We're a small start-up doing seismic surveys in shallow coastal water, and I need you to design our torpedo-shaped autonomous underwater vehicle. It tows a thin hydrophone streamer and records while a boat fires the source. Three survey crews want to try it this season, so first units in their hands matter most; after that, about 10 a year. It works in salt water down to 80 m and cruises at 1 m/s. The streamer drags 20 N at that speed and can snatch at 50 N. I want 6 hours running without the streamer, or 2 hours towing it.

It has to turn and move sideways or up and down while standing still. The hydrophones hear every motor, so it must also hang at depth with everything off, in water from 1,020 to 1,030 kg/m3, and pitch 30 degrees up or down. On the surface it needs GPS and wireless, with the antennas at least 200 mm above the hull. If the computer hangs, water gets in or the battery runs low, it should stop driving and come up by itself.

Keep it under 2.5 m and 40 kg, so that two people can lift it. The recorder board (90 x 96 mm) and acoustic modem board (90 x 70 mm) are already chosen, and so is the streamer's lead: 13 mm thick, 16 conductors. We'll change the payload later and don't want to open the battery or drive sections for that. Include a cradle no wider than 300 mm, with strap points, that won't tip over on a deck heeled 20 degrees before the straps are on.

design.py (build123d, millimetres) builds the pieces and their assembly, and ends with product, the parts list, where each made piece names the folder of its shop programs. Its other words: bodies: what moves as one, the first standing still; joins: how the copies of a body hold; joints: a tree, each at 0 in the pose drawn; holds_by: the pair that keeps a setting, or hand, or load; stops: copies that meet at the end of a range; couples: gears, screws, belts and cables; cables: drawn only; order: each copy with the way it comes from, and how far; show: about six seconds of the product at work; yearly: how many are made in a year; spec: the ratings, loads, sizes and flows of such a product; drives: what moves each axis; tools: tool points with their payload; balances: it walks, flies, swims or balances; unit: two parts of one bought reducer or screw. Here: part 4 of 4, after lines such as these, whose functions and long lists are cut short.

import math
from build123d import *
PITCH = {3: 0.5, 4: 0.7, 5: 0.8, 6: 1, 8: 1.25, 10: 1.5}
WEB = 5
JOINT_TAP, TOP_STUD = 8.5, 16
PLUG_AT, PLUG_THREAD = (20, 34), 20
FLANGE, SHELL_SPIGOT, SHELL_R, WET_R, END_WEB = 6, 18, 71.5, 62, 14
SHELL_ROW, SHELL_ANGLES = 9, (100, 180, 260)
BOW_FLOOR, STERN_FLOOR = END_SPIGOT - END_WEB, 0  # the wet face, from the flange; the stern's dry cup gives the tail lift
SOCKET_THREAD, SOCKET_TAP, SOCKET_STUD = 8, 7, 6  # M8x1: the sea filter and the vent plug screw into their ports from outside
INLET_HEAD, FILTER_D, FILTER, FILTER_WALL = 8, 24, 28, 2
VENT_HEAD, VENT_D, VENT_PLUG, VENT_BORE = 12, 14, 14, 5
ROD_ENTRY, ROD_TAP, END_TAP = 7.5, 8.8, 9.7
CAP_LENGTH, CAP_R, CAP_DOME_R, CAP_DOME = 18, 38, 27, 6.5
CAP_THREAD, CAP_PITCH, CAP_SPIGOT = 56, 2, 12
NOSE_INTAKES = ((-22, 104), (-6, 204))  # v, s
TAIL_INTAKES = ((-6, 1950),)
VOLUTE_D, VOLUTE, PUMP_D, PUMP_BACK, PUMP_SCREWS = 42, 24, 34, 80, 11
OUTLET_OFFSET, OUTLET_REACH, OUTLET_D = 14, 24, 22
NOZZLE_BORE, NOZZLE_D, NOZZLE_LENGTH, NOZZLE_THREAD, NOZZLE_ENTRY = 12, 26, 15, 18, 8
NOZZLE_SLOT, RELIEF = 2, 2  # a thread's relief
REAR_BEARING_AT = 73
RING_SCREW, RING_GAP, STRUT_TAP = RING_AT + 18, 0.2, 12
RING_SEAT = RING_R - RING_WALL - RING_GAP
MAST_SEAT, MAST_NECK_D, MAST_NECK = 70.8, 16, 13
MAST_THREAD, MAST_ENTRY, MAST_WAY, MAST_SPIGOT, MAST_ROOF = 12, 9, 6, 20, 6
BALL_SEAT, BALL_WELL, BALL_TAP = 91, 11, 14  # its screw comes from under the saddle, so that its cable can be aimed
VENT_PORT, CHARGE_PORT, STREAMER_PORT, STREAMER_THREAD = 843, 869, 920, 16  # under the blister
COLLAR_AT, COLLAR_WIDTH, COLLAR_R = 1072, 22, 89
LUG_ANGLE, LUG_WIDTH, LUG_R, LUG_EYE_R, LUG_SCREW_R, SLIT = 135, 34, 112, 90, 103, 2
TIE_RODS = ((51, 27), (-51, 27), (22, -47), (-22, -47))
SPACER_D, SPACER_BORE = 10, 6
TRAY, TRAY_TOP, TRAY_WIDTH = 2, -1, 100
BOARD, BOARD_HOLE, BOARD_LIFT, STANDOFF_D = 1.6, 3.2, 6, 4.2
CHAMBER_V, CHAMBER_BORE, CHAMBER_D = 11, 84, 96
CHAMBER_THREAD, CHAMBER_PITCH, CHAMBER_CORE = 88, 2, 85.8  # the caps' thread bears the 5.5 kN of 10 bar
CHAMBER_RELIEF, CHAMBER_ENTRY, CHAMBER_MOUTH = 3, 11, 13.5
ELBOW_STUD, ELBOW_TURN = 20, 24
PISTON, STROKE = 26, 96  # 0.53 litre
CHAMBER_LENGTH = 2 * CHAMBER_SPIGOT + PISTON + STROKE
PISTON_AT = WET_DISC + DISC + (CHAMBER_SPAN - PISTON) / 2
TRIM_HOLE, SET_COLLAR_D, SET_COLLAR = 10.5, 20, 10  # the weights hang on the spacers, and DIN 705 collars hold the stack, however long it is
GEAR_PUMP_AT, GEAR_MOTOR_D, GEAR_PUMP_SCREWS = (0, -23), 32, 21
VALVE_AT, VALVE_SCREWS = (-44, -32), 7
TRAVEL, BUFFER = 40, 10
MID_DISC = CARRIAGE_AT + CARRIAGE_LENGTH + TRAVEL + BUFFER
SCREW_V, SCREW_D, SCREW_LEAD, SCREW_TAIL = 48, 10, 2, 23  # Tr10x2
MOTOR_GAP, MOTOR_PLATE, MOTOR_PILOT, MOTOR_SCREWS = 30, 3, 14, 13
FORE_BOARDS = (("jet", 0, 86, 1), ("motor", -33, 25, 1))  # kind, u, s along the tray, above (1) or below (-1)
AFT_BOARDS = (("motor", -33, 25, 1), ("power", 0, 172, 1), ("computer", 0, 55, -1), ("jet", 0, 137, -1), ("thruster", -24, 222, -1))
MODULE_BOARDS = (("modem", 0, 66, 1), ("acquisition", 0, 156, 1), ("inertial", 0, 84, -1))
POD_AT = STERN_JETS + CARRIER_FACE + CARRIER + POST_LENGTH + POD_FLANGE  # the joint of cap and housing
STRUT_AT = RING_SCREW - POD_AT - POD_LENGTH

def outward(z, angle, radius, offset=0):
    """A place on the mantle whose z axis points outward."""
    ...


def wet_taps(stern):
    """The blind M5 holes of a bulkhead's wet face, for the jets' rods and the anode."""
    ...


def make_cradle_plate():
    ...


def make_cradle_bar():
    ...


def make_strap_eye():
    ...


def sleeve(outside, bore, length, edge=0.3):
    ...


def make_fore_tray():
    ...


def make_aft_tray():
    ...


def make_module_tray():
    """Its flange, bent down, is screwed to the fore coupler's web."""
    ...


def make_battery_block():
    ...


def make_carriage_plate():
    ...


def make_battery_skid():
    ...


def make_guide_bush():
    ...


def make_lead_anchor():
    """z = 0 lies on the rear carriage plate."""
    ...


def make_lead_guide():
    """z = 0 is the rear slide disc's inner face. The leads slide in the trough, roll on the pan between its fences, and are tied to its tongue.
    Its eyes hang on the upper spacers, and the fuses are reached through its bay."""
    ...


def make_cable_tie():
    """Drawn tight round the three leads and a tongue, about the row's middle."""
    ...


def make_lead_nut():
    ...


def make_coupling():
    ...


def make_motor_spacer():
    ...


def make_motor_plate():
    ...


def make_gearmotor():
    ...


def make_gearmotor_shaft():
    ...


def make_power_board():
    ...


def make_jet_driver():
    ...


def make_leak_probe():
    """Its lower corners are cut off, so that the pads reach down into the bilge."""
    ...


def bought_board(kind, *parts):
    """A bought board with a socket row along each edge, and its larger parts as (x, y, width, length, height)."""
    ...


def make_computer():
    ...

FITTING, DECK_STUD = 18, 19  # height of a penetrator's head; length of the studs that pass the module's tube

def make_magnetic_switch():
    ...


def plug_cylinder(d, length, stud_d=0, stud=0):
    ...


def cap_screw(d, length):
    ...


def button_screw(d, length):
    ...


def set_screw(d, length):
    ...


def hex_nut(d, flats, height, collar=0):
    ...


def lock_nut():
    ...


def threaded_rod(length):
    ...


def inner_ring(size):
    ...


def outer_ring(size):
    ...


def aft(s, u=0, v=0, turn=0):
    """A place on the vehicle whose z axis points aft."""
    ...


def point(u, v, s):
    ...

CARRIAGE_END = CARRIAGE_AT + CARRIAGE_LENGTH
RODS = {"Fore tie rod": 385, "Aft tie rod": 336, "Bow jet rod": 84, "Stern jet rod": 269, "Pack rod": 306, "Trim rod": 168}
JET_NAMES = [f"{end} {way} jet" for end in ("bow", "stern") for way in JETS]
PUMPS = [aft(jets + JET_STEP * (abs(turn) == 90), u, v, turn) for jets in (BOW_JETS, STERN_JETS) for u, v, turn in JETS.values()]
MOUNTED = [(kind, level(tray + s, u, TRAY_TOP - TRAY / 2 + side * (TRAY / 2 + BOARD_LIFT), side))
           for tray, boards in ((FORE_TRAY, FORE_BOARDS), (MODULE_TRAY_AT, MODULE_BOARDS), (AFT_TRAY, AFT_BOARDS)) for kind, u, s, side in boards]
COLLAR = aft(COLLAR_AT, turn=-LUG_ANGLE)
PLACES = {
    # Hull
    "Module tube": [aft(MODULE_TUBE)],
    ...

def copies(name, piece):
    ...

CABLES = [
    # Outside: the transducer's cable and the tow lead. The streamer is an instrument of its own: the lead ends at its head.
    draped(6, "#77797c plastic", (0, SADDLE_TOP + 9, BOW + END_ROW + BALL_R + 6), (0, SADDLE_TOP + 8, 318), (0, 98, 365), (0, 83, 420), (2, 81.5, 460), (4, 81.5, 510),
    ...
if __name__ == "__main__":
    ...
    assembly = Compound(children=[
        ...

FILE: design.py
        *copies("Lead nut", make_lead_nut()),  # Lead nut
        *copies("Lead nut screw", cap_screw(3, 10)),  # Lead nut screw
        *copies("Screw bearing inner", inner_ring("626")),  # Screw bearing inner
        *copies("Screw bearing outer", outer_ring("626")),  # Screw bearing outer
        *copies("Coupling", make_coupling()),  # Coupling
        *copies("Coupling screw", set_screw(4, 6)),  # Coupling screw
        *copies("Motor spacer", make_motor_spacer()),  # Motor spacer
        *copies("Motor plate", make_motor_plate()),  # Motor plate
        *copies("Slide gearmotor", make_gearmotor()),  # Slide gearmotor
        *copies("Slide gearmotor shaft", make_gearmotor_shaft()),  # Slide gearmotor shaft
        *copies("Motor screw", cap_screw(3, 8)),  # Motor screw
        *copies("Buffer", plug_cylinder(15, BUFFER, 4, 10)),  # Buffer
        *copies("Limit switch", plug_cylinder(8, 30)),  # Limit switch
        *copies("Limit switch nut", hex_nut(8, 13, 4)),  # Limit switch nut
        *copies("Carriage plate", make_carriage_plate()),  # Carriage plate
        *copies("Wire screw", button_screw(3, 5)),  # Wire screw
        *copies("Guide bush", make_guide_bush()),  # Guide bush
        *copies("Battery skid", make_battery_skid()),  # Battery skid
        *copies("Lead anchor", make_lead_anchor()),  # Lead anchor
        *copies("Anchor screw", button_screw(3, 8)),  # Anchor screw
        *copies("Lead guide", make_lead_guide()),  # Lead guide
        *copies("Cable tie", make_cable_tie()),  # Cable tie
        *copies("Battery block", make_battery_block()),  # Battery block
        *copies("Pack rod", threaded_rod(RODS["Pack rod"])),  # Pack rod
        *copies("Pack nut", lock_nut()),  # Pack nut
        *copies("Fore tray", make_fore_tray()),  # Fore tray
        *copies("Module tray", make_module_tray()),  # Module tray
        *copies("Aft tray", make_aft_tray()),  # Aft tray
        *copies("Tray screw", cap_screw(4, 8)),  # Tray screw
        *copies("Standoff", sleeve(STANDOFF_D, 3, TRAY + BOARD_LIFT, 0)),  # Standoff
        *copies("Board screw", button_screw(3, 6)),  # Board screw
        *copies("Power board", make_power_board()),  # Power board
        *copies("Jet driver", make_jet_driver()),  # Jet driver
        *copies("Motor controller", bought_board("motor", (0, 0, 10, 14, 5))),  # Motor controller
        *copies("Thruster controller", bought_board("thruster", (0, 0, 18, 30, 13))),  # Thruster controller
        *copies("Computer", make_computer()),  # Computer
        *copies("Modem board", bought_board("modem", (-15, 0, 40, 35, 12), (22, 0, 24, 30, 15))),  # Modem board
        *copies("Acquisition board", bought_board("acquisition", (0, 0, 34, 34, 12), (-26, 0, 12, 60, 4), (26, 0, 12, 60, 4))),  # Acquisition board
        *copies("Inertial unit", bought_board("inertial", (0, 0, 22, 22, 11))),  # Inertial unit
        *copies("Leak probe", make_leak_probe()),  # Leak probe
        *copies("Probe screw", button_screw(3, 8)),  # Probe screw
        *copies("Module probe screw", button_screw(3, 6)),  # Module probe screw
        *copies("Magnetic switch", make_magnetic_switch()),  # Magnetic switch
        *copies("Switch screw", button_screw(3, 12)),  # Switch screw
        *copies("Cradle plate", make_cradle_plate()),  # Cradle plate
        *copies("Cradle bar", make_cradle_bar()),  # Cradle bar
        *copies("Strap eye", make_strap_eye()),  # Strap eye
        *copies("Cradle washer", sleeve(12, 6.4, 1.6, 0)),  # Cradle washer
        *copies("Cradle bolt", button_screw(6, 25)),  # Cradle bolt
    ])


# ======== Product

ALUMINIUM, SHEET, STAINLESS = "aluminium 6061-T6", "aluminium 5052-H32", "stainless steel 316"
ACETAL, NYLON, LAMINATE = "acetal (POM)", "PA12", "phenolic laminate"
YELLOW, YELLOW_PAINT, BLACK, CHARCOAL = "#f8e61e plastic", "#f8e61e paint", "black plastic", "#33363c plastic"
WHITE, GREY, GREEN, ANODISED, BRIGHT, STEEL_LOOK = "white plastic", "grey plastic", "green plastic", "#1d1e21 anodised aluminium", "aluminium", "stainless steel"
JET_PUMP = "submersible centrifugal pump 12 V 30 W, 0.7 L/s, potted brushless motor"
THRUSTER_MOTOR = "frameless brushless motor 50 x 40, 12 V 150 W, 0.55 N m, with Hall sensors"
# At 80 m the sea has 8 bar: filling, the chamber sees 10 at most; emptying, the pump has 2 to spare.
GEAR_PUMP = "reversible gear pump with motor 12 V 25 W, 0.4 L/min, cross-port reliefs at 2 bar filling and 10 bar emptying, for sea water"
GEARMOTOR = "planetary gear motor 32 mm, 12 V 10 W, 30:1, 120 rpm"
LEAD_SCREW = "lead screw Tr10x2 with turned ends and bronze flange nut"
AHEAD, ASTERN, ABOVE, BELOW = [0, -1, 0], [0, 1, 0], [0, 0, 1], [0, 0, -1]


def made(folder, material, finish, **more):
    return {"folder": folder, "material": material, "finish": finish, **more}


def stainless(name):
    return {"bought": name, "material": STAINLESS, "finish": STEEL_LOOK}


def studding(name):
    return stainless(f"ROD M5x{RODS[name]}")


def nitrile(name):
    return {"bought": name, "material": "rubber NBR", "finish": "black rubber"}


def unit(name, grams, finish, *threads):
    return {"bought": name, "grams": grams, "finish": finish, **({"threads": list(threads)} if threads else {})}


def thread(male, d, pitch, start, end):
    return {"male": male, "d": d, "pitch": pitch, "from": list(start), "to": list(end)}


def axial_thread(male, d, pitch, start, end):
    return thread(male, d, pitch, (0, 0, start), (0, 0, end))


def tapped(d, x, start, end):
    return [thread(False, d, PITCH[d], (side * x, 0, start), (side * x, 0, end)) for side in (1, -1)]


def names(piece, first=1, last=None):
    return [f"{piece}-{k}" for k in range(first, (last or len(PLACES[piece])) + 1)]


def all_of(*pieces):
    return [name for piece in pieces for name in names(piece)]


def put(parts, way=None, travel=40):
    step = {"put": [parts] if isinstance(parts, str) else parts}
    return {**step, "from": way, "travel": travel} if way else step


def drive_in(piece, first=1, last=None, travel=30, sense=1):
    """Steps for copies that go in along their own axes; those that lie alike share a step."""
    steps = {}
    for k, name in enumerate(names(piece, first, last), first - 1):
        way = tuple(round(sense * c, 6) + 0.0 for c in Plane(PLACES[piece][k]).z_dir)
        steps.setdefault(way, put([], list(way), travel))["put"].append(name)
    return list(steps.values())


def stretched(rings):
    return {"put": rings, "in_place": "opened"}


def tied(tie):
    return {"put": [tie], "in_place": "tied"}


def group(name, *steps):
    return {"group": name, "steps": [s for step in steps for s in (step if isinstance(step, list) else [step])]}


def tray_group(tray, first, *boards):
    """Standoffs pressed in, then the boards and their screws."""
    last = first + 4 * len(boards) - 1
    sides = [Plane(place).z_dir.Z for _, place in MOUNTED[first // 4:]]
    return group(tray.lower(), put(f"{tray}-1"), drive_in("Standoff", first, last, 15),
                 [put(board, [0, 0, round(side)], 30) for board, side in zip(boards, sides)], drive_in("Board screw", first, last))


def jet_group(name, k):
    return group(name, put(f"Pump carrier-{k + 1}"), put(names("Pump spacer", 2 * k + 1, 2 * k + 2), AHEAD),
                 [put([f"Jet pump-{4 * k + n}", f"Jet impeller-{4 * k + n}"], AHEAD, 120) for n in (3, 4, 1, 2)],
                 drive_in("Long pump screw", 4 * k + 1, 4 * k + 4, 60), drive_in("Pump screw", 4 * k + 1, 4 * k + 4))


def hinge(name, place, axis=ASTERN):
    return {"name": name, "type": "hinge", "on": "hull", "moves": name, "at": list(place.position), "axis": axis}


def rod_threads(stern):
    """The blind M5 holes in a bulkhead's faces."""
    floor = STERN_FLOOR if stern else BOW_FLOOR
    return [thread(False, 5, PITCH[5], (x, y, z), (x, y, z + way * ROD_TAP))
            for points, z, way in ((TIE_RODS, floor + END_WEB, -1), (wet_taps(stern), floor, 1)) for x, y in points]


def nut_inside(name, run):
    """A nut that comes along the bore from ahead or astern, and is turned up onto a stud in the crown."""
    return {"put": [name], "path": [[0, 0, -14], [0, run, 0]]}


def into_slide(piece):
    """The last four copies come in from the side, behind the carriage, and go onto the aft tie rods."""
    return [{"put": [name], "path": [[0, -15, 0], [math.copysign(50, -u), 0, 0]]} for name, (u, _) in zip(names(piece, 5), TIE_RODS)]


PORT_THREAD, DECK_THREAD = [axial_thread(True, 10, 1.5, 0, -stud) for stud in (END_WEB, DECK_STUD)]
STUD_THREAD = axial_thread(True, SOCKET_THREAD, 1, 0, -SOCKET_STUD)
INLET_THREAD, VENT_THREAD = [axial_thread(False, SOCKET_THREAD, 1, head, head - SOCKET_TAP) for head in (INLET_HEAD, VENT_HEAD)]
TRAY_OF_STANDOFF = [tray for tray, boards in (("Fore tray-1", FORE_BOARDS), ("Module tray-1", MODULE_BOARDS), ("Aft tray-1", AFT_BOARDS))
                    for _ in range(4 * len(boards))]

BODIES = {
    "hull": [],
    **{jet: [impeller] for jet, impeller in zip(JET_NAMES, names("Jet impeller"))},
    "propeller": all_of("Propeller shaft", "Thruster rotor", "Front bearing inner", "Rear bearing inner", "Drive pin", "Propeller", "Propeller washer",
                        "Propeller nut"),
    "ballast pump": names("Ballast pump rotor"),
    "ballast": all_of("Ballast piston", "Piston O-ring", "Piston screw"),
    "battery": [*all_of("Carriage plate", "Guide bush", "Battery skid", "Battery block", "Pack rod", "Pack nut", "Lead nut", "Lead nut screw", "Wire screw",
                        "Lead anchor", "Anchor screw"), "Cable tie-1"],
    "slide screw": all_of("Lead screw", "Screw bearing inner", "Coupling", "Coupling screw", "Slide gearmotor shaft"),
}

# Screws and fittings in metal go in with medium thread-locker, which also keeps the sea out of their threads; studding has locknuts.
# Each section is finished by itself, and plugged to the next before their joint is pushed home. The hull's air returns the ballast piston,
# so the vacuum of the leak test is let out again, with the chamber empty. The harness is drawn through the conduits before its crimped
# contacts go into their housings; the packs' leads pass no closed hole.
ORDER = [
    group("bow sleeve", put("Bow sleeve-1"), drive_in("Sleeve dowel", 1, 1)),
    group("stern sleeve", put("Stern sleeve-1"), drive_in("Sleeve dowel", 2, 2)),
    group("fore hull", put("Fore tube-1"), put("@bow sleeve", AHEAD, 50), put("Fore sleeve-1", ASTERN, 100)),
    group("aft hull", put("Aft tube-1"), put("Frame ring-1", ASTERN, 340), put("Aft sleeve-1", AHEAD, 100), put("@stern sleeve", ASTERN, 50),
          put("Tow collar-1", AHEAD, 100), drive_in("Collar washer"), drive_in("Collar screw", travel=40)),
    tray_group("Fore tray", 1, "Jet driver-1", "Motor controller-1"),
    tray_group("Module tray", 9, "Modem board-1", "Acquisition board-1", "Inertial unit-1"),
    tray_group("Aft tray", 21, "Motor controller-2", "Power board-1", "Computer-1", "Jet driver-2", "Thruster controller-1"),
    group("fore coupler", put("Fore coupler-1"), stretched(names("Hull O-ring", 3, 6)), drive_in("Panel plug", 1, 1, 90), drive_in("Top connector"),
          nut_inside("Port nut-1", -60), put("Leak probe-5", ASTERN, 70), drive_in("Module probe screw", travel=70), put("@module tray", ASTERN, 70),
          drive_in("Tray screw")),
    group("aft coupler", put("Aft coupler-1"), stretched(names("Hull O-ring", 7, 10)), drive_in("Panel plug", 2, 2, 90), put(names("Trim rod"), AHEAD, 80),
          drive_in("Trim nut", 1, 2, 70), put(names("Module spacer"), AHEAD, 150), [put(weight, AHEAD, 90) for weight in names("Module weight")],
          drive_in("Trim nut", 3, 4, 55)),
    group("module", put("Module tube-1"), put("Module sleeve-1", AHEAD, 60), put("Module sleeve-2", ASTERN, 60), put(names("Deck"), ABOVE), drive_in("Streamer connector"),
          drive_in("Vent port"), drive_in("Charge socket"), {"put": ["Backing bar-1"], "path": [[0, 0, -16], [0, 170, 0]]}, nut_inside("Port nut-2", -80),
          nut_inside("Port nut-3", -110), nut_inside("Streamer nut-1", 90), put("@fore coupler", AHEAD, 230), drive_in("Joint screw", 9, 12),
          put("@aft coupler", ASTERN, 150), drive_in("Joint screw", 21, 24)),
    group("piston", put("Ballast piston-1"), stretched(names("Piston O-ring")), drive_in("Piston screw")),
    group("wet cap", put("Chamber cap-1"), stretched(["Chamber O-ring-1"])),
    group("dry cap", put("Chamber cap-2"), stretched(["Chamber O-ring-2"]), drive_in("Draw-wire sensor", 1, 1)),  # its wire is clamped to the piston before both go in
    group("chamber", put("Ballast cylinder-1"), put("@piston", ASTERN, 110), put("@wet cap", AHEAD), put("@dry cap", ASTERN), put("Chamber disc-1", AHEAD),
          drive_in("Chamber elbow"), put("Leak probe-1", AHEAD), drive_in("Probe screw", 1, 2)),
    group("pump disc", put("Pump disc-1"), put(["Ballast pump-1", "Ballast pump rotor-1"], AHEAD, 80), put("Ballast valve-1", AHEAD), drive_in("Ballast screw"),
          put("Leak probe-2", ASTERN, 80), drive_in("Probe screw", 3, 4)),
    jet_group("bow jets", 0),
    group("bow", put("Bow bulkhead-1"), stretched(names("Hull O-ring", 1, 2)), put(["Jet penetrator-1", "Depth sensor-1", "Sea inlet-1", "Anode-1"], AHEAD, 80),
          drive_in("Sea filter"), drive_in("Fore tie rod"), put(names("Bow spacer"), ASTERN, 380), put("@chamber", ASTERN, 380), put(names("Chamber spacer"), ASTERN, 330),
          [put(weight, ASTERN, 330) for weight in names("Trim weight")], put(names("Set collar"), ASTERN, 220), drive_in("Set collar screw"),
          put(names("Fore skid"), ASTERN, 190), put("Chamber disc-2", ASTERN, 160),
          put(names("Fore bay spacer"), ASTERN, 150), put("@fore tray", ASTERN, 160), put("@pump disc", ASTERN, 160), drive_in("Chassis washer", 1, 4),
          drive_in("Chassis nut", 1, 4), drive_in("Bow jet rod"), put(names("Post", 1, 4), AHEAD, 90), put("@bow jets", AHEAD), drive_in("Post washer"),
          drive_in("Post nut", 1, 4)),
    group("front plate", put("Carriage plate-1"), drive_in("Guide bush", 1, 2)),
    group("rear plate", put("Carriage plate-2"), drive_in("Guide bush", 3, 4), drive_in("Lead nut"), drive_in("Lead nut screw"), drive_in("Wire screw"),
          put("Lead anchor-1", [-1, 0, 0]), drive_in("Anchor screw")),
    group("carriage", put("@front plate"), [put(block, ASTERN) for block in names("Battery block")], put(names("Battery skid"), ASTERN, 290),
          put("@rear plate", ASTERN), put(names("Pack rod"), ASTERN, 310), drive_in("Pack nut"), tied("Cable tie-1")),
    group("front disc", put("Slide disc-1"), drive_in("Buffer", 1, 2), drive_in("Limit switch", 1, 1), drive_in("Limit switch nut", 1, 1), put("Leak probe-3", AHEAD),
          drive_in("Probe screw", 5, 6)),
    group("slide motor", put("Motor plate-1"), put(["Slide gearmotor-1", "Slide gearmotor shaft-1"], ASTERN), drive_in("Motor screw")),
    # Both bearings are pressed on at the bench, each with the screw's other end on the anvil.
    group("lead screw", put("Lead screw-1"), put(["Screw bearing outer-2", "Screw bearing inner-2"], ASTERN), put("@carriage", AHEAD, 360),
          put(["Screw bearing outer-1", "Screw bearing inner-1"], AHEAD)),
    group("slide", put("Slide disc-2"), drive_in("Buffer", 3, 4), drive_in("Limit switch", 2, 2), drive_in("Limit switch nut", 2, 2), drive_in("Draw-wire sensor", 2, 2),
          put("@lead screw", AHEAD), put("Coupling-1", ASTERN), put(names("Motor spacer"), ASTERN), put("@slide motor", ASTERN), drive_in("Coupling screw"),
          put(names("Guide rod"), AHEAD, 410), drive_in("Long guide screw", travel=60), put(names("Stay rod"), BELOW), drive_in("Stay screw", 1, 2),
          put(all_of("Stay skid", "Conduit"), AHEAD, 410), put("@front disc", AHEAD), drive_in("Guide screw"), drive_in("Stay screw", 3, 4)),
    group("tray disc", put("Tray disc-1"), put("Magnetic switch-1", ASTERN), drive_in("Switch screw"), put("Leak probe-4", ASTERN), drive_in("Probe screw", 7, 8)),
    group("rotor", put("Propeller shaft-1"), put("Thruster rotor-1", AHEAD, 60), put(["Front bearing inner-1", "Front bearing outer-1"], AHEAD),
          put(["Rear bearing inner-1", "Rear bearing outer-1"], ASTERN, 90)),
    group("pod cap", put("Pod cap-1"), stretched(["Pod O-ring-1"]), drive_in("Penetrator")),
    group("thruster", put("Pod housing-1"), put("Thruster stator-1", AHEAD, 70), put("@rotor", AHEAD, 160), put("@pod cap", AHEAD), drive_in("Pod screw"),
          [put(seal, ASTERN, 70) for seal in names("Shaft seal")], put("Drive pin-1", ABOVE, 20)),
    jet_group("stern jets", 1),
    group("tail float", put("Tail float-1"), put(names("Post", 5, 8), AHEAD)),
    group("stern", put("Stern bulkhead-1"), stretched(names("Hull O-ring", 11, 12)),
          put(["Jet penetrator-2", "Thruster connector-1", "Antenna connector-1", "Anode-2"], ASTERN, 80),
          drive_in("Aft tie rod"), put(names("Stern spacer"), AHEAD, 340), put("@tray disc", AHEAD, 300), put(names("Aft bay spacer"), AHEAD, 290),
          put("Lead guide-1", AHEAD, 290), put("@aft tray", AHEAD, 290), put("@slide", AHEAD, 140), into_slide("Chassis washer"),
          into_slide("Chassis nut"), tied("Cable tie-2"),
          drive_in("Stern jet rod"), put(names("Stern post"), ASTERN, 300), put("@stern jets", ASTERN, 220), put("@tail float", ASTERN, 80),
          put("@thruster", ASTERN), drive_in("Post nut", 5, 8)),

    group("fore section", put("@fore hull"), put("@bow", AHEAD, 490), drive_in("End screw", 1, 6)),
    group("aft section", put("@aft hull"), put("@stern", ASTERN, 760), drive_in("End screw", 7, 12)),
    group("nose", put("Nose shell-1"), put("Nose cap-1", AHEAD)),
    group("mast", put("Mast foot-1"), put("Mast tube-1", ABOVE), put("Mast cuff-1", ABOVE, 240), put("Mast joiner-1", ABOVE), put("Antenna-1", ABOVE),
          put("Mast head-1", ABOVE, 70)),
    group("saddle", put("Saddle-1"), put("Transducer-1", ABOVE), drive_in("Transducer screw", travel=50)),
    group("blister", put("Blister-1"), put("Upper float-1", BELOW, 80), put("Lower float-1", BELOW, 80), put("Skirt float-1", BELOW, 80)),
    group("vehicle", put("@module"), put("@fore section", AHEAD, 100), drive_in("Joint screw", 1, 8), put("@aft section", ASTERN, 90), drive_in("Joint screw", 13, 20),
          put("@nose", AHEAD, 180), drive_in("Shell screw", 1, 3), put("@mast", ABOVE), put("Tail cone-1", ASTERN, 410), drive_in("Shell screw", 4, 6),
          drive_in("Nozzle", travel=45),
          put("Duct-1", ASTERN, 70), drive_in("Duct screw", travel=60), put("Propeller-1", ASTERN), put("Propeller washer-1", ASTERN), drive_in("Propeller nut"),
          put("Ring arm-1", [-1, 0, 0]), put("Ring arm-2", [1, 0, 0]), drive_in("Arm screw"), put("Propeller ring-1", ASTERN, 50), drive_in("Ring screw"),
          put("@saddle", ABOVE, 60), drive_in("Saddle screw"), drive_in("Vent plug"), put("@blister", ABOVE, 80), drive_in("Blister screw", travel=60)),
    put("Cradle plate-1"), put(names("Cradle bar"), ASTERN), put("Cradle plate-2", ASTERN), *drive_in("Strap eye"), *drive_in("Cradle washer"),
    *drive_in("Cradle bolt", travel=40),
    put("@vehicle", ABOVE, 150),
]

INTAKE_POINTS = [point(side * reach, v, s) for (v, s), reach in zip((*NOSE_INTAKES, *TAIL_INTAKES * 2), (62, 72, 72, 72)) for side in (1, -1)]
JETS_RUN = 1080

product = {
    "name": "Torpedo-shaped autonomous underwater vehicle for seismic surveys",
    "yearly": 10,
    "balances": True,
    "pieces": {
        # Hull
        "Module tube": made("module_tube", LAMINATE, YELLOW_PAINT),
        "Fore tube": made("fore_tube", LAMINATE, YELLOW_PAINT),
        "Aft tube": made("aft_tube", LAMINATE, YELLOW_PAINT),
        "Bow sleeve": made("bow_sleeve", ALUMINIUM, ANODISED),
        "Stern sleeve": made("stern_sleeve", ALUMINIUM, ANODISED),
        "Sleeve dowel": stainless("ISO2338 2x8"),
        "Fore sleeve": made("fore_sleeve", ALUMINIUM, ANODISED),
        "Aft sleeve": made("aft_sleeve", ALUMINIUM, ANODISED),
        "Module sleeve": made("module_sleeve", ALUMINIUM, ANODISED),
        "Frame ring": made("frame_ring", LAMINATE, "#b98a4c plastic"),
        "Fore coupler": made("fore_coupler", ALUMINIUM, YELLOW_PAINT),
        "Aft coupler": made("aft_coupler", ALUMINIUM, YELLOW_PAINT),
        "Bow bulkhead": made("bow_bulkhead", ALUMINIUM, ANODISED, threads=rod_threads(stern=False)),
        "Stern bulkhead": made("stern_bulkhead", ALUMINIUM, ANODISED, threads=[thread(False, MAST_THREAD, 1, (0, MAST_SEAT, -FLANGE - SHELL_ROW),
                                                                                      (0, WET_R, -FLANGE - SHELL_ROW)),
                                                                            *rod_threads(stern=True)]),
        "Hull O-ring": nitrile("ORING 132x3.5"),
        "Joint screw": stainless("ISO4762 M5x10"),
        "End screw": stainless("ISO10642 M5x16"),
        "Shell screw": stainless("ISO10642 M5x16"),
        "Nose shell": made("nose_shell", ACETAL, BLACK, threads=[axial_thread(False, CAP_THREAD, CAP_PITCH, CAP_LENGTH, CAP_LENGTH + CAP_SPIGOT)]),
        "Nose cap": made("nose_cap", ACETAL, BLACK, threads=[axial_thread(True, CAP_THREAD, CAP_PITCH, CAP_LENGTH + 4, CAP_LENGTH + CAP_SPIGOT)]),
        "Tail cone": made("tail_cone", "HDPE", CHARCOAL),
        "Panel plug": unit("keyed circular panel socket with plug, 5 x 13 A and 10 x 5 A", 35, BLACK, axial_thread(True, PLUG_THREAD, 1.5, 0, -WEB)),
        "Jet penetrator": unit("M10 penetrator with O-ring and four wet-mate sockets 2 x 5 A, with their plugs", 38, STEEL_LOOK, PORT_THREAD),
        "Thruster connector": unit("wet-mate bulkhead socket with plug, 3 x 15 A and 5 signal pins, M10 with O-ring", 32, STEEL_LOOK, PORT_THREAD),
        "Antenna connector": unit("wet-mate coaxial bulkhead socket with plug, M10 with O-ring", 22, STEEL_LOOK, PORT_THREAD),
        "Penetrator": unit("potted M10 cable penetrator with O-ring", 18, STEEL_LOOK, PORT_THREAD),
        "Depth sensor": unit("depth sensor 10 bar, M10 with O-ring", 20, STEEL_LOOK, PORT_THREAD),
        "Vent port": unit("vacuum and vent bulkhead port, M10 with O-ring, tapped M8x1", 22, STEEL_LOOK, DECK_THREAD, VENT_THREAD),
        "Vent plug": unit("vent plug M8x1 with O-ring and relief valve 0.2 bar", 15, STEEL_LOOK, STUD_THREAD),
        "Sea inlet": unit("hull fitting M10 with O-ring and union nut for 6 x 3 hose, tapped M8x1", 19, STEEL_LOOK, PORT_THREAD, INLET_THREAD),
        "Sea filter": unit("suction filter 24 x 28, sintered stainless steel 316L, 60 micron, M8x1 with sealing ring", 28, STEEL_LOOK, STUD_THREAD),
        "Charge socket": unit("wet-mate charge socket 8 x 5 A with dummy plug, M10 with O-ring", 32, "black rubber", DECK_THREAD),
        "Anode": {**unit("sacrificial zinc anode 20 x 15 with M5 stud", 35, "zinc", axial_thread(True, 5, PITCH[5], 0, -ROD_ENTRY)), "material": "zinc"},
        "Backing bar": made("backing_bar", ALUMINIUM, BRIGHT),
        "Port nut": stainless("ISO4035 M10"),
        "Streamer nut": stainless("ISO4035 M16x1.5"),
        # Jets
        "Jet pump": unit(JET_PUMP, 145, BLACK, thread(False, NOZZLE_THREAD, 1, (OUTLET_OFFSET, OUTLET_REACH, 0), (OUTLET_OFFSET, OUTLET_REACH - NOZZLE_ENTRY - 1, 0)),
                         *tapped(4, PUMP_SCREWS, PUMP_BACK, PUMP_BACK - 12)),
        "Jet impeller": unit(JET_PUMP, 12, "white plastic"),
        "Nozzle": made("nozzle", ACETAL, CHARCOAL, threads=[axial_thread(True, NOZZLE_THREAD, 1, -RELIEF, -NOZZLE_ENTRY)]),
        "Pump carrier": made("pump_carrier", ACETAL, WHITE),
        "Pump spacer": made("pump_spacer", ACETAL, WHITE),
        "Long pump screw": stainless("ISO4762 M4x50"),
        "Pump screw": stainless("ISO4762 M4x16"),
        "Bow jet rod": studding("Bow jet rod"),
        "Stern jet rod": studding("Stern jet rod"),
        "Post": made("post", ALUMINIUM, ANODISED),
        "Stern post": made("stern_post", ALUMINIUM, ANODISED),
        "Post washer": stainless("ISO7089 M5"),
        "Post nut": stainless("ISO7040 M5"),
        # Thruster
        "Tail float": made("tail_float", "foam", "#d9c98e foam"),
        "Pod cap": made("pod_cap", ALUMINIUM, ANODISED),
        "Pod housing": made("pod_housing", ALUMINIUM, ANODISED),
        "Pod O-ring": nitrile("ORING 47x2"),
        "Pod screw": stainless("ISO4762 M4x12"),
        "Thruster stator": unit(THRUSTER_MOTOR, 230, "copper"),
        "Thruster rotor": unit(THRUSTER_MOTOR, 110, STEEL_LOOK),
        "Propeller shaft": made("propeller_shaft", STAINLESS, STEEL_LOOK),
        "Front bearing inner": {"bought": "BEARING 688"},
        "Front bearing outer": {"bought": "BEARING 688"},
        "Rear bearing inner": {"bought": "BEARING 608"},
        "Rear bearing outer": {"bought": "BEARING 608"},
        "Shaft seal": {**nitrile("pressure shaft seal 8 x 16 x 7, 10 bar"), "grams": 3},
        "Drive pin": stainless("ISO2338 3x18"),
        "Propeller": made("propeller", NYLON, BLACK),
        "Propeller washer": stainless("ISO7089 M6"),
        "Propeller nut": stainless("ISO7040 M6"),
        "Duct": made("duct", NYLON, BLACK, threads=[thread(False, 4, PITCH[4], (0, way * RING_SEAT, STRUT_AT), (0, way * (RING_SEAT - STRUT_TAP), STRUT_AT))
                                                    for way in (1, -1)]),
        "Duct screw": stainless("ISO4762 M3x10"),
        "Propeller ring": made("propeller_ring", ACETAL, BLACK),
        "Ring arm": made("ring_arm", ACETAL, BLACK),
        "Arm screw": stainless("ISO7380 M4x20"),
        "Ring screw": stainless("ISO7380 M4x12"),
        # Mast and outside fittings
        "Mast foot": made("mast_foot", STAINLESS, STEEL_LOOK, threads=[axial_thread(True, MAST_THREAD, 1, -RELIEF, -MAST_ENTRY)]),
        "Mast tube": made("mast_tube", LAMINATE, YELLOW),
        "Mast cuff": made("mast_cuff", LAMINATE, YELLOW),
        "Mast joiner": made("mast_joiner", ALUMINIUM, "#b8a82c anodised aluminium"),
        "Mast head": made("mast_head", LAMINATE, YELLOW),
        "Antenna": unit("GPS and wireless LAN antenna, potted", 15, BLACK),
        "Saddle": made("saddle", ACETAL, BLACK),
        "Saddle screw": stainless("ISO10642 M4x10"),
        "Transducer": unit("acoustic modem transducer, potted piezoceramic, 18 to 34 kHz", 140, BLACK, axial_thread(False, 6, PITCH[6], 0, BALL_TAP)),
        "Transducer screw": stainless("ISO4762 M6x30"),
        "Top connector": unit("low right-angle wet-mate connector for the transducer, 2 pins, M10 with O-ring", 75, STEEL_LOOK,
                              axial_thread(True, 10, 1.5, 0, -TOP_STUD)),
        "Deck": made("deck", "PVC", GREY),
        "Streamer connector": unit("right-angle wet-mate connector M16 with O-ring, 16 pins", 80, "black rubber",
                                   axial_thread(True, STREAMER_THREAD, 1.5, 0, -DECK_STUD)),
        "Skirt float": made("skirt_float", "foam", "#d9c98e foam"),
        "Lower float": made("lower_float", "foam", "#d9c98e foam"),
        "Upper float": made("upper_float", "foam", "#d9c98e foam"),
        "Blister": made("blister", NYLON, YELLOW_PAINT),
        "Blister screw": stainless("ISO4762 M4x12"),
        "Tow collar": made("tow_collar", ACETAL, BLACK),
        "Collar washer": stainless("ISO7089 M5"),
        "Collar screw": stainless("ISO4762 M5x30"),
        # Fore chassis and ballast system
        "Fore tie rod": studding("Fore tie rod"),
        "Bow spacer": made("bow_spacer", ALUMINIUM, BRIGHT),
        "Chamber disc": made("chamber_disc", "PVC", GREY),
        "Chamber spacer": made("chamber_spacer", ALUMINIUM, BRIGHT),
        "Trim weight": made("trim_weight", STAINLESS, STEEL_LOOK),
        "Set collar": {**stainless("set collar DIN 705 A, 10 x 20 x 10"), "grams": 17,
                       "threads": [thread(False, 5, PITCH[5], *((0, d / 2, SET_COLLAR / 2) for d in (SET_COLLAR_D, SPACER_D)))]},
        "Set collar screw": stainless("ISO4026 M5x5"),
        "Fore skid": made("fore_skid", ACETAL, WHITE),
        "Module weight": made("module_weight", STAINLESS, STEEL_LOOK),
        "Module spacer": made("module_spacer", ALUMINIUM, BRIGHT),
        "Trim rod": studding("Trim rod"),
        "Trim nut": stainless("ISO7040 M5"),
        "Fore bay spacer": made("fore_bay_spacer", ALUMINIUM, BRIGHT),
        "Pump disc": made("pump_disc", "PVC", GREY),
        "Chassis washer": stainless("ISO7089 M5"),
        "Chassis nut": stainless("ISO7040 M5"),
        "Ballast cylinder": made("ballast_cylinder", ACETAL, WHITE, threads=[axial_thread(False, CHAMBER_THREAD, CHAMBER_PITCH, z, z + way * (CHAMBER_ENTRY + 1))
                                                                             for z, way in ((0, 1), (CHAMBER_LENGTH, -1))]),
        "Chamber cap": made("chamber_cap", "HDPE", WHITE, threads=[axial_thread(True, CHAMBER_THREAD, CHAMBER_PITCH, CHAMBER_RELIEF, CHAMBER_ENTRY)]),
        "Chamber O-ring": nitrile("ORING 78x3.5"),
        "Ballast piston": made("ballast_piston", "PVC", GREY),
        "Piston O-ring": nitrile("ORING 77.5x3.5"),
        "Piston screw": stainless("ISO7380 M3x6"),
        "Chamber elbow": unit("swivel elbow M10 with O-ring and union nut for 6 x 3 hose", 24, STEEL_LOOK, axial_thread(True, 10, 1.5, 0, -ELBOW_STUD)),
        "Draw-wire sensor": unit("draw-wire potentiometer 150 mm, 5 V, vented case", 45, "blue plastic", axial_thread(True, 10, 1.5, 0, -10)),
        "Ballast pump": unit(GEAR_PUMP, 250, STEEL_LOOK, *tapped(3, GEAR_PUMP_SCREWS, 0, -10)),
        "Ballast pump rotor": unit(GEAR_PUMP, 60, "copper"),
        "Ballast valve": unit("direct-acting solenoid valve 12 V 4 W, normally shut, 16 bar both ways, for sea water", 110, "blue plastic",
                              *tapped(3, VALVE_SCREWS, 0, -10)),
        "Ballast screw": stainless("ISO4762 M3x16"),
        # Aft chassis and battery slide
        "Aft tie rod": studding("Aft tie rod"),
        "Stern spacer": made("stern_spacer", ALUMINIUM, BRIGHT),
        "Tray disc": made("tray_disc", "PVC", GREY),
        "Aft bay spacer": made("aft_bay_spacer", ALUMINIUM, BRIGHT),
        "Slide disc": made("slide_disc", "PVC", GREY),
        "Guide rod": made("guide_rod", ALUMINIUM, ANODISED),
        "Guide screw": stainless("ISO4762 M5x12"),
        "Long guide screw": stainless("ISO4762 M5x45"),
        "Stay rod": made("stay_rod", STAINLESS, STEEL_LOOK),
        "Stay skid": made("stay_skid", "HDPE", WHITE),
        "Conduit": made("conduit", "PVC", GREY),
        "Stay screw": stainless("ISO7380 M4x16"),
        "Lead screw": unit(LEAD_SCREW, 200, STEEL_LOOK),
        "Lead nut": unit(LEAD_SCREW, 22, "bronze"),
        "Lead nut screw": stainless("ISO4762 M3x10"),
        "Screw bearing inner": {"bought": "BEARING 626"},
        "Screw bearing outer": {"bought": "BEARING 626"},
        "Coupling": made("coupling", ALUMINIUM, BRIGHT),
        "Coupling screw": stainless("ISO4026 M4x6"),
        "Motor spacer": made("motor_spacer", ALUMINIUM, BRIGHT),
        "Motor plate": made("motor_plate", SHEET, BRIGHT),
        "Slide gearmotor": unit(GEARMOTOR, 190, STEEL_LOOK, *tapped(3, MOTOR_SCREWS, 0, 7)),
        "Slide gearmotor shaft": unit(GEARMOTOR, 6, STEEL_LOOK),
        "Motor screw": stainless("ISO4762 M3x8"),
        "Buffer": {**unit("rubber buffer 15 x 10 with M4 stud", 5, "black rubber", axial_thread(True, 4, 0.7, 0, -10)), "material": "rubber NR"},
        "Limit switch": unit("inductive limit switch M8x1, 12 V, 2 mm range on all metals (factor 1)", 12, STEEL_LOOK, axial_thread(True, 8, 1, 0, 30)),
        "Limit switch nut": stainless("ISO4035 M8x1"),
        "Carriage plate": made("carriage_plate", ALUMINIUM, BRIGHT),
        "Wire screw": stainless("ISO7380 M3x5"),
        "Guide bush": unit("polymer flange bush 10 x 12 x 7, flange 18 x 1, for an H7 seat", 0.6, GREY),
        "Battery skid": made("battery_skid", ACETAL, WHITE),
        "Lead anchor": made("lead_anchor", NYLON, WHITE),
        "Anchor screw": stainless("ISO7380 M3x8"),
        "Lead guide": made("lead_guide", NYLON, WHITE),
        "Cable tie": unit("nylon cable tie 2.5 x 100", 0.3, BLACK),
        "Battery block": unit("NiMH battery pack 12 V 15 Ah, ten sleeved F cells with 20 A fuse, thermal fuse, thermistor and keyed plug", 2550, "green plastic"),
        "Pack rod": studding("Pack rod"),
        "Pack nut": stainless("ISO7040 M5"),
        # Boards
        "Fore tray": made("fore_tray", SHEET, BRIGHT),
        "Module tray": made("module_tray", SHEET, BRIGHT),
        "Aft tray": made("aft_tray", SHEET, BRIGHT),
        "Tray screw": stainless("ISO4762 M4x8"),
        "Standoff": {"bought": "STANDOFF M3x8"},
        "Board screw": stainless("ISO7380 M3x6"),
        "Power board": made("power_board", "FR4", GREEN),
        "Jet driver": made("jet_driver", "FR4", GREEN),
        "Motor controller": unit("two-channel DC motor controller board 12 V 5 A, programmable, with CAN, 5 V sensor supply and six inputs", 20, GREEN),
        "Thruster controller": unit("brushless motor controller board 12 V 30 A with CAN and Hall inputs", 50, GREEN),
        "Computer": unit("single-board computer 5 V 8 W with GPS, wireless LAN and CAN", 70, GREEN),
        "Modem board": unit("acoustic modem board 12 V 5 W with CAN and chip-scale atomic clock", 130, GREEN),
        "Acquisition board": unit("seismic acquisition board 12 V 4 W, 8 hydrophone channels, with CAN and a 5 V sensor input", 100, GREEN),
        "Inertial unit": unit("inertial unit with compass and CAN, 12 V 0.5 W", 30, GREEN),
        "Leak probe": made("leak_probe", "FR4", GREEN),
        "Probe screw": stainless("ISO7380 M3x8"),
        "Module probe screw": stainless("ISO7380 M3x6"),
        "Magnetic switch": unit("latching reed switch 12 V 1 A, worked by a magnet from outside", 5, BLACK),
        "Switch screw": stainless("ISO7380 M3x12"),
        # Cradle
        "Cradle plate": made("cradle_plate", "HDPE", BLACK),
        "Cradle bar": made("cradle_bar", "PVC", BLACK),
        "Strap eye": made("strap_eye", STAINLESS, STEEL_LOOK),
        "Cradle washer": stainless("ISO7089 M6"),
        "Cradle bolt": stainless("ISO7380 M6x25"),
    },
    "bodies": BODIES,
    "joins": [
        *([a, b, "glue"] for a, b in (
            ("Bow sleeve-1", "Fore tube-1"), ("Fore sleeve-1", "Fore tube-1"), ("Module sleeve-1", "Module tube-1"), ("Module sleeve-2", "Module tube-1"),
            ("Aft sleeve-1", "Aft tube-1"), ("Stern sleeve-1", "Aft tube-1"), *((deck, "Module tube-1") for deck in names("Deck")),
            ("Thruster stator-1", "Pod housing-1"),
            ("Thruster rotor-1", "Propeller shaft-1"), ("Mast tube-1", "Mast foot-1"), ("Mast cuff-1", "Mast tube-1"),
            ("Mast joiner-1", "Mast tube-1"), ("Mast head-1", "Mast joiner-1"), ("Antenna-1", "Mast joiner-1"),
            ("Frame ring-1", "Aft tube-1"), ("Upper float-1", "Blister-1"), ("Lower float-1", "Blister-1"), ("Skirt float-1", "Lower float-1"),
            *(("Tail float-1", post) for post in names("Post", 5, 8)))),
        *([a, b, "press"] for a, b in (
            ("Front bearing inner-1", "Propeller shaft-1"), ("Rear bearing inner-1", "Propeller shaft-1"),
            *((seal, "Pod housing-1") for seal in names("Shaft seal")), ("Drive pin-1", "Propeller shaft-1"),
            ("Sleeve dowel-1", "Bow sleeve-1"), ("Sleeve dowel-2", "Stern sleeve-1"),
            *((ring, "Lead screw-1") for ring in names("Screw bearing inner")), *zip(names("Guide bush"), sorted(2 * names("Carriage plate"))),
            *zip(names("Standoff"), TRAY_OF_STANDOFF))),
        ["Cable tie-1", "Lead anchor-1", "tie"], ["Cable tie-2", "Lead guide-1", "tie"],
        ["Tow collar-1", "Aft tube-1", "clamp"],
        # The vehicle lies as one in both notches of its cradle.
        ["Module tube-1", "Cradle plate-1", "rests"], ["Aft tube-1", "Cradle plate-2", "rests"],
    ],
    "joints": [
        *(hinge(jet, pump) for jet, pump in zip(JET_NAMES, PUMPS)),
        hinge("propeller", aft(POD_AT + REAR_BEARING_AT), AHEAD),  # positive turns drive the vehicle ahead
        hinge("ballast pump", PLACES["Ballast pump"][0]),
        hinge("slide screw", aft(MID_DISC, 0, SCREW_V)),
        {"name": "ballast", "type": "slide", "on": "hull", "moves": "ballast", "at": point(0, CHAMBER_V, PISTON_AT), "axis": ASTERN, "range": [-STROKE / 2, STROKE / 2],
         "holds_by": "load"},
        {"name": "battery", "type": "slide", "on": "hull", "moves": "battery", "at": point(0, SCREW_V, CARRIAGE_END), "axis": ASTERN, "range": [-TRAVEL, TRAVEL]},
    ],
    "stops": [
        {"joint": "ballast", "at": -STROKE / 2, "between": ["Ballast piston-1", "Chamber cap-1"]},
        {"joint": "ballast", "at": STROKE / 2, "between": ["Ballast piston-1", "Chamber cap-2"]},
        {"joint": "battery", "at": -TRAVEL, "between": ["Carriage plate-1", "Buffer-1"]},
        {"joint": "battery", "at": TRAVEL, "between": ["Carriage plate-2", "Buffer-3"]},
    ],
    "couples": [{"follows": "slide screw", "drive": "battery", "ratio": -360 / SCREW_LEAD, "between": ["Lead screw-1", "Lead nut-1"], "unit": True}],
    "drives": [
        *({"joint": jet, "by": list(parts), "rated": 0.05, "peak": 0.08, "speed": 4500 * 6}
          for jet, *parts in zip(JET_NAMES, names("Jet pump"), names("Jet impeller"))),
        {"joint": "propeller", "by": ["Thruster stator-1", "Thruster rotor-1"], "rated": 0.55, "peak": 0.9, "speed": 2500 * 6},
        {"joint": "ballast pump", "by": ["Ballast pump-1", "Ballast pump rotor-1"], "rated": 0.06, "peak": 0.1, "speed": 3000 * 6},
        {"joint": "battery", "by": ["Slide gearmotor-1", "Slide gearmotor shaft-1"], "rated": 150, "peak": 400, "speed": 4},
    ],
    "tools": [{"on": "Tow collar-1", "at": list((COLLAR * Pos(0, LUG_EYE_R, COLLAR_WIDTH)).position), "payload_kg": 2}],  # the streamer's drag at 1 m/s
    "cables": CABLES,
    "order": ORDER,
    "show": [
        {"move": {"ballast pump": 1440, "ballast": STROKE / 2, "battery": -TRAVEL, "bow up jet": JETS_RUN, "stern up jet": JETS_RUN, "propeller": 720}, "seconds": 1.5},
        {"move": {"battery": 0, "propeller": 1440}, "seconds": 1, "steady": True},
        {"move": {"bow port jet": JETS_RUN, "stern starboard jet": JETS_RUN, "propeller": 2160}, "seconds": 0.9, "steady": True},
        {"move": {"bow starboard jet": JETS_RUN, "stern port jet": JETS_RUN, "propeller": 2880}, "seconds": 0.9, "steady": True},
        {"move": {"ballast pump": -1440, "ballast": -STROKE / 2, "battery": TRAVEL, "bow down jet": JETS_RUN, "stern down jet": JETS_RUN, "propeller": 3600},
         "seconds": 1.5},
    ],
    "spec": {
        "grams": 31000 + 2500,  # the vehicle, and an estimate for its cradle
        "volts": 12, "watts": 90, "run_hours": 6,  # without the streamer; towing takes some 180 W, and a survey of 2 hours two thirds of the charge
        "loads": [{"on": "Propeller-1", "newtons": 40, "way": AHEAD}, {"on": "Tow collar-1", "newtons": 50, "way": ASTERN}, {"in": "Ballast cylinder-1", "bar": 10}],
        "flows": [{"of": "sea water", "bar": 0.3, "in": intake, "bore": NOZZLE_BORE - 1,
                   "out": list((pump * outward(0, 0, OUTLET_REACH + NOZZLE_LENGTH - 4, OUTLET_OFFSET)).position)} for intake, pump in zip(INTAKE_POINTS, PUMPS)],
    },
}
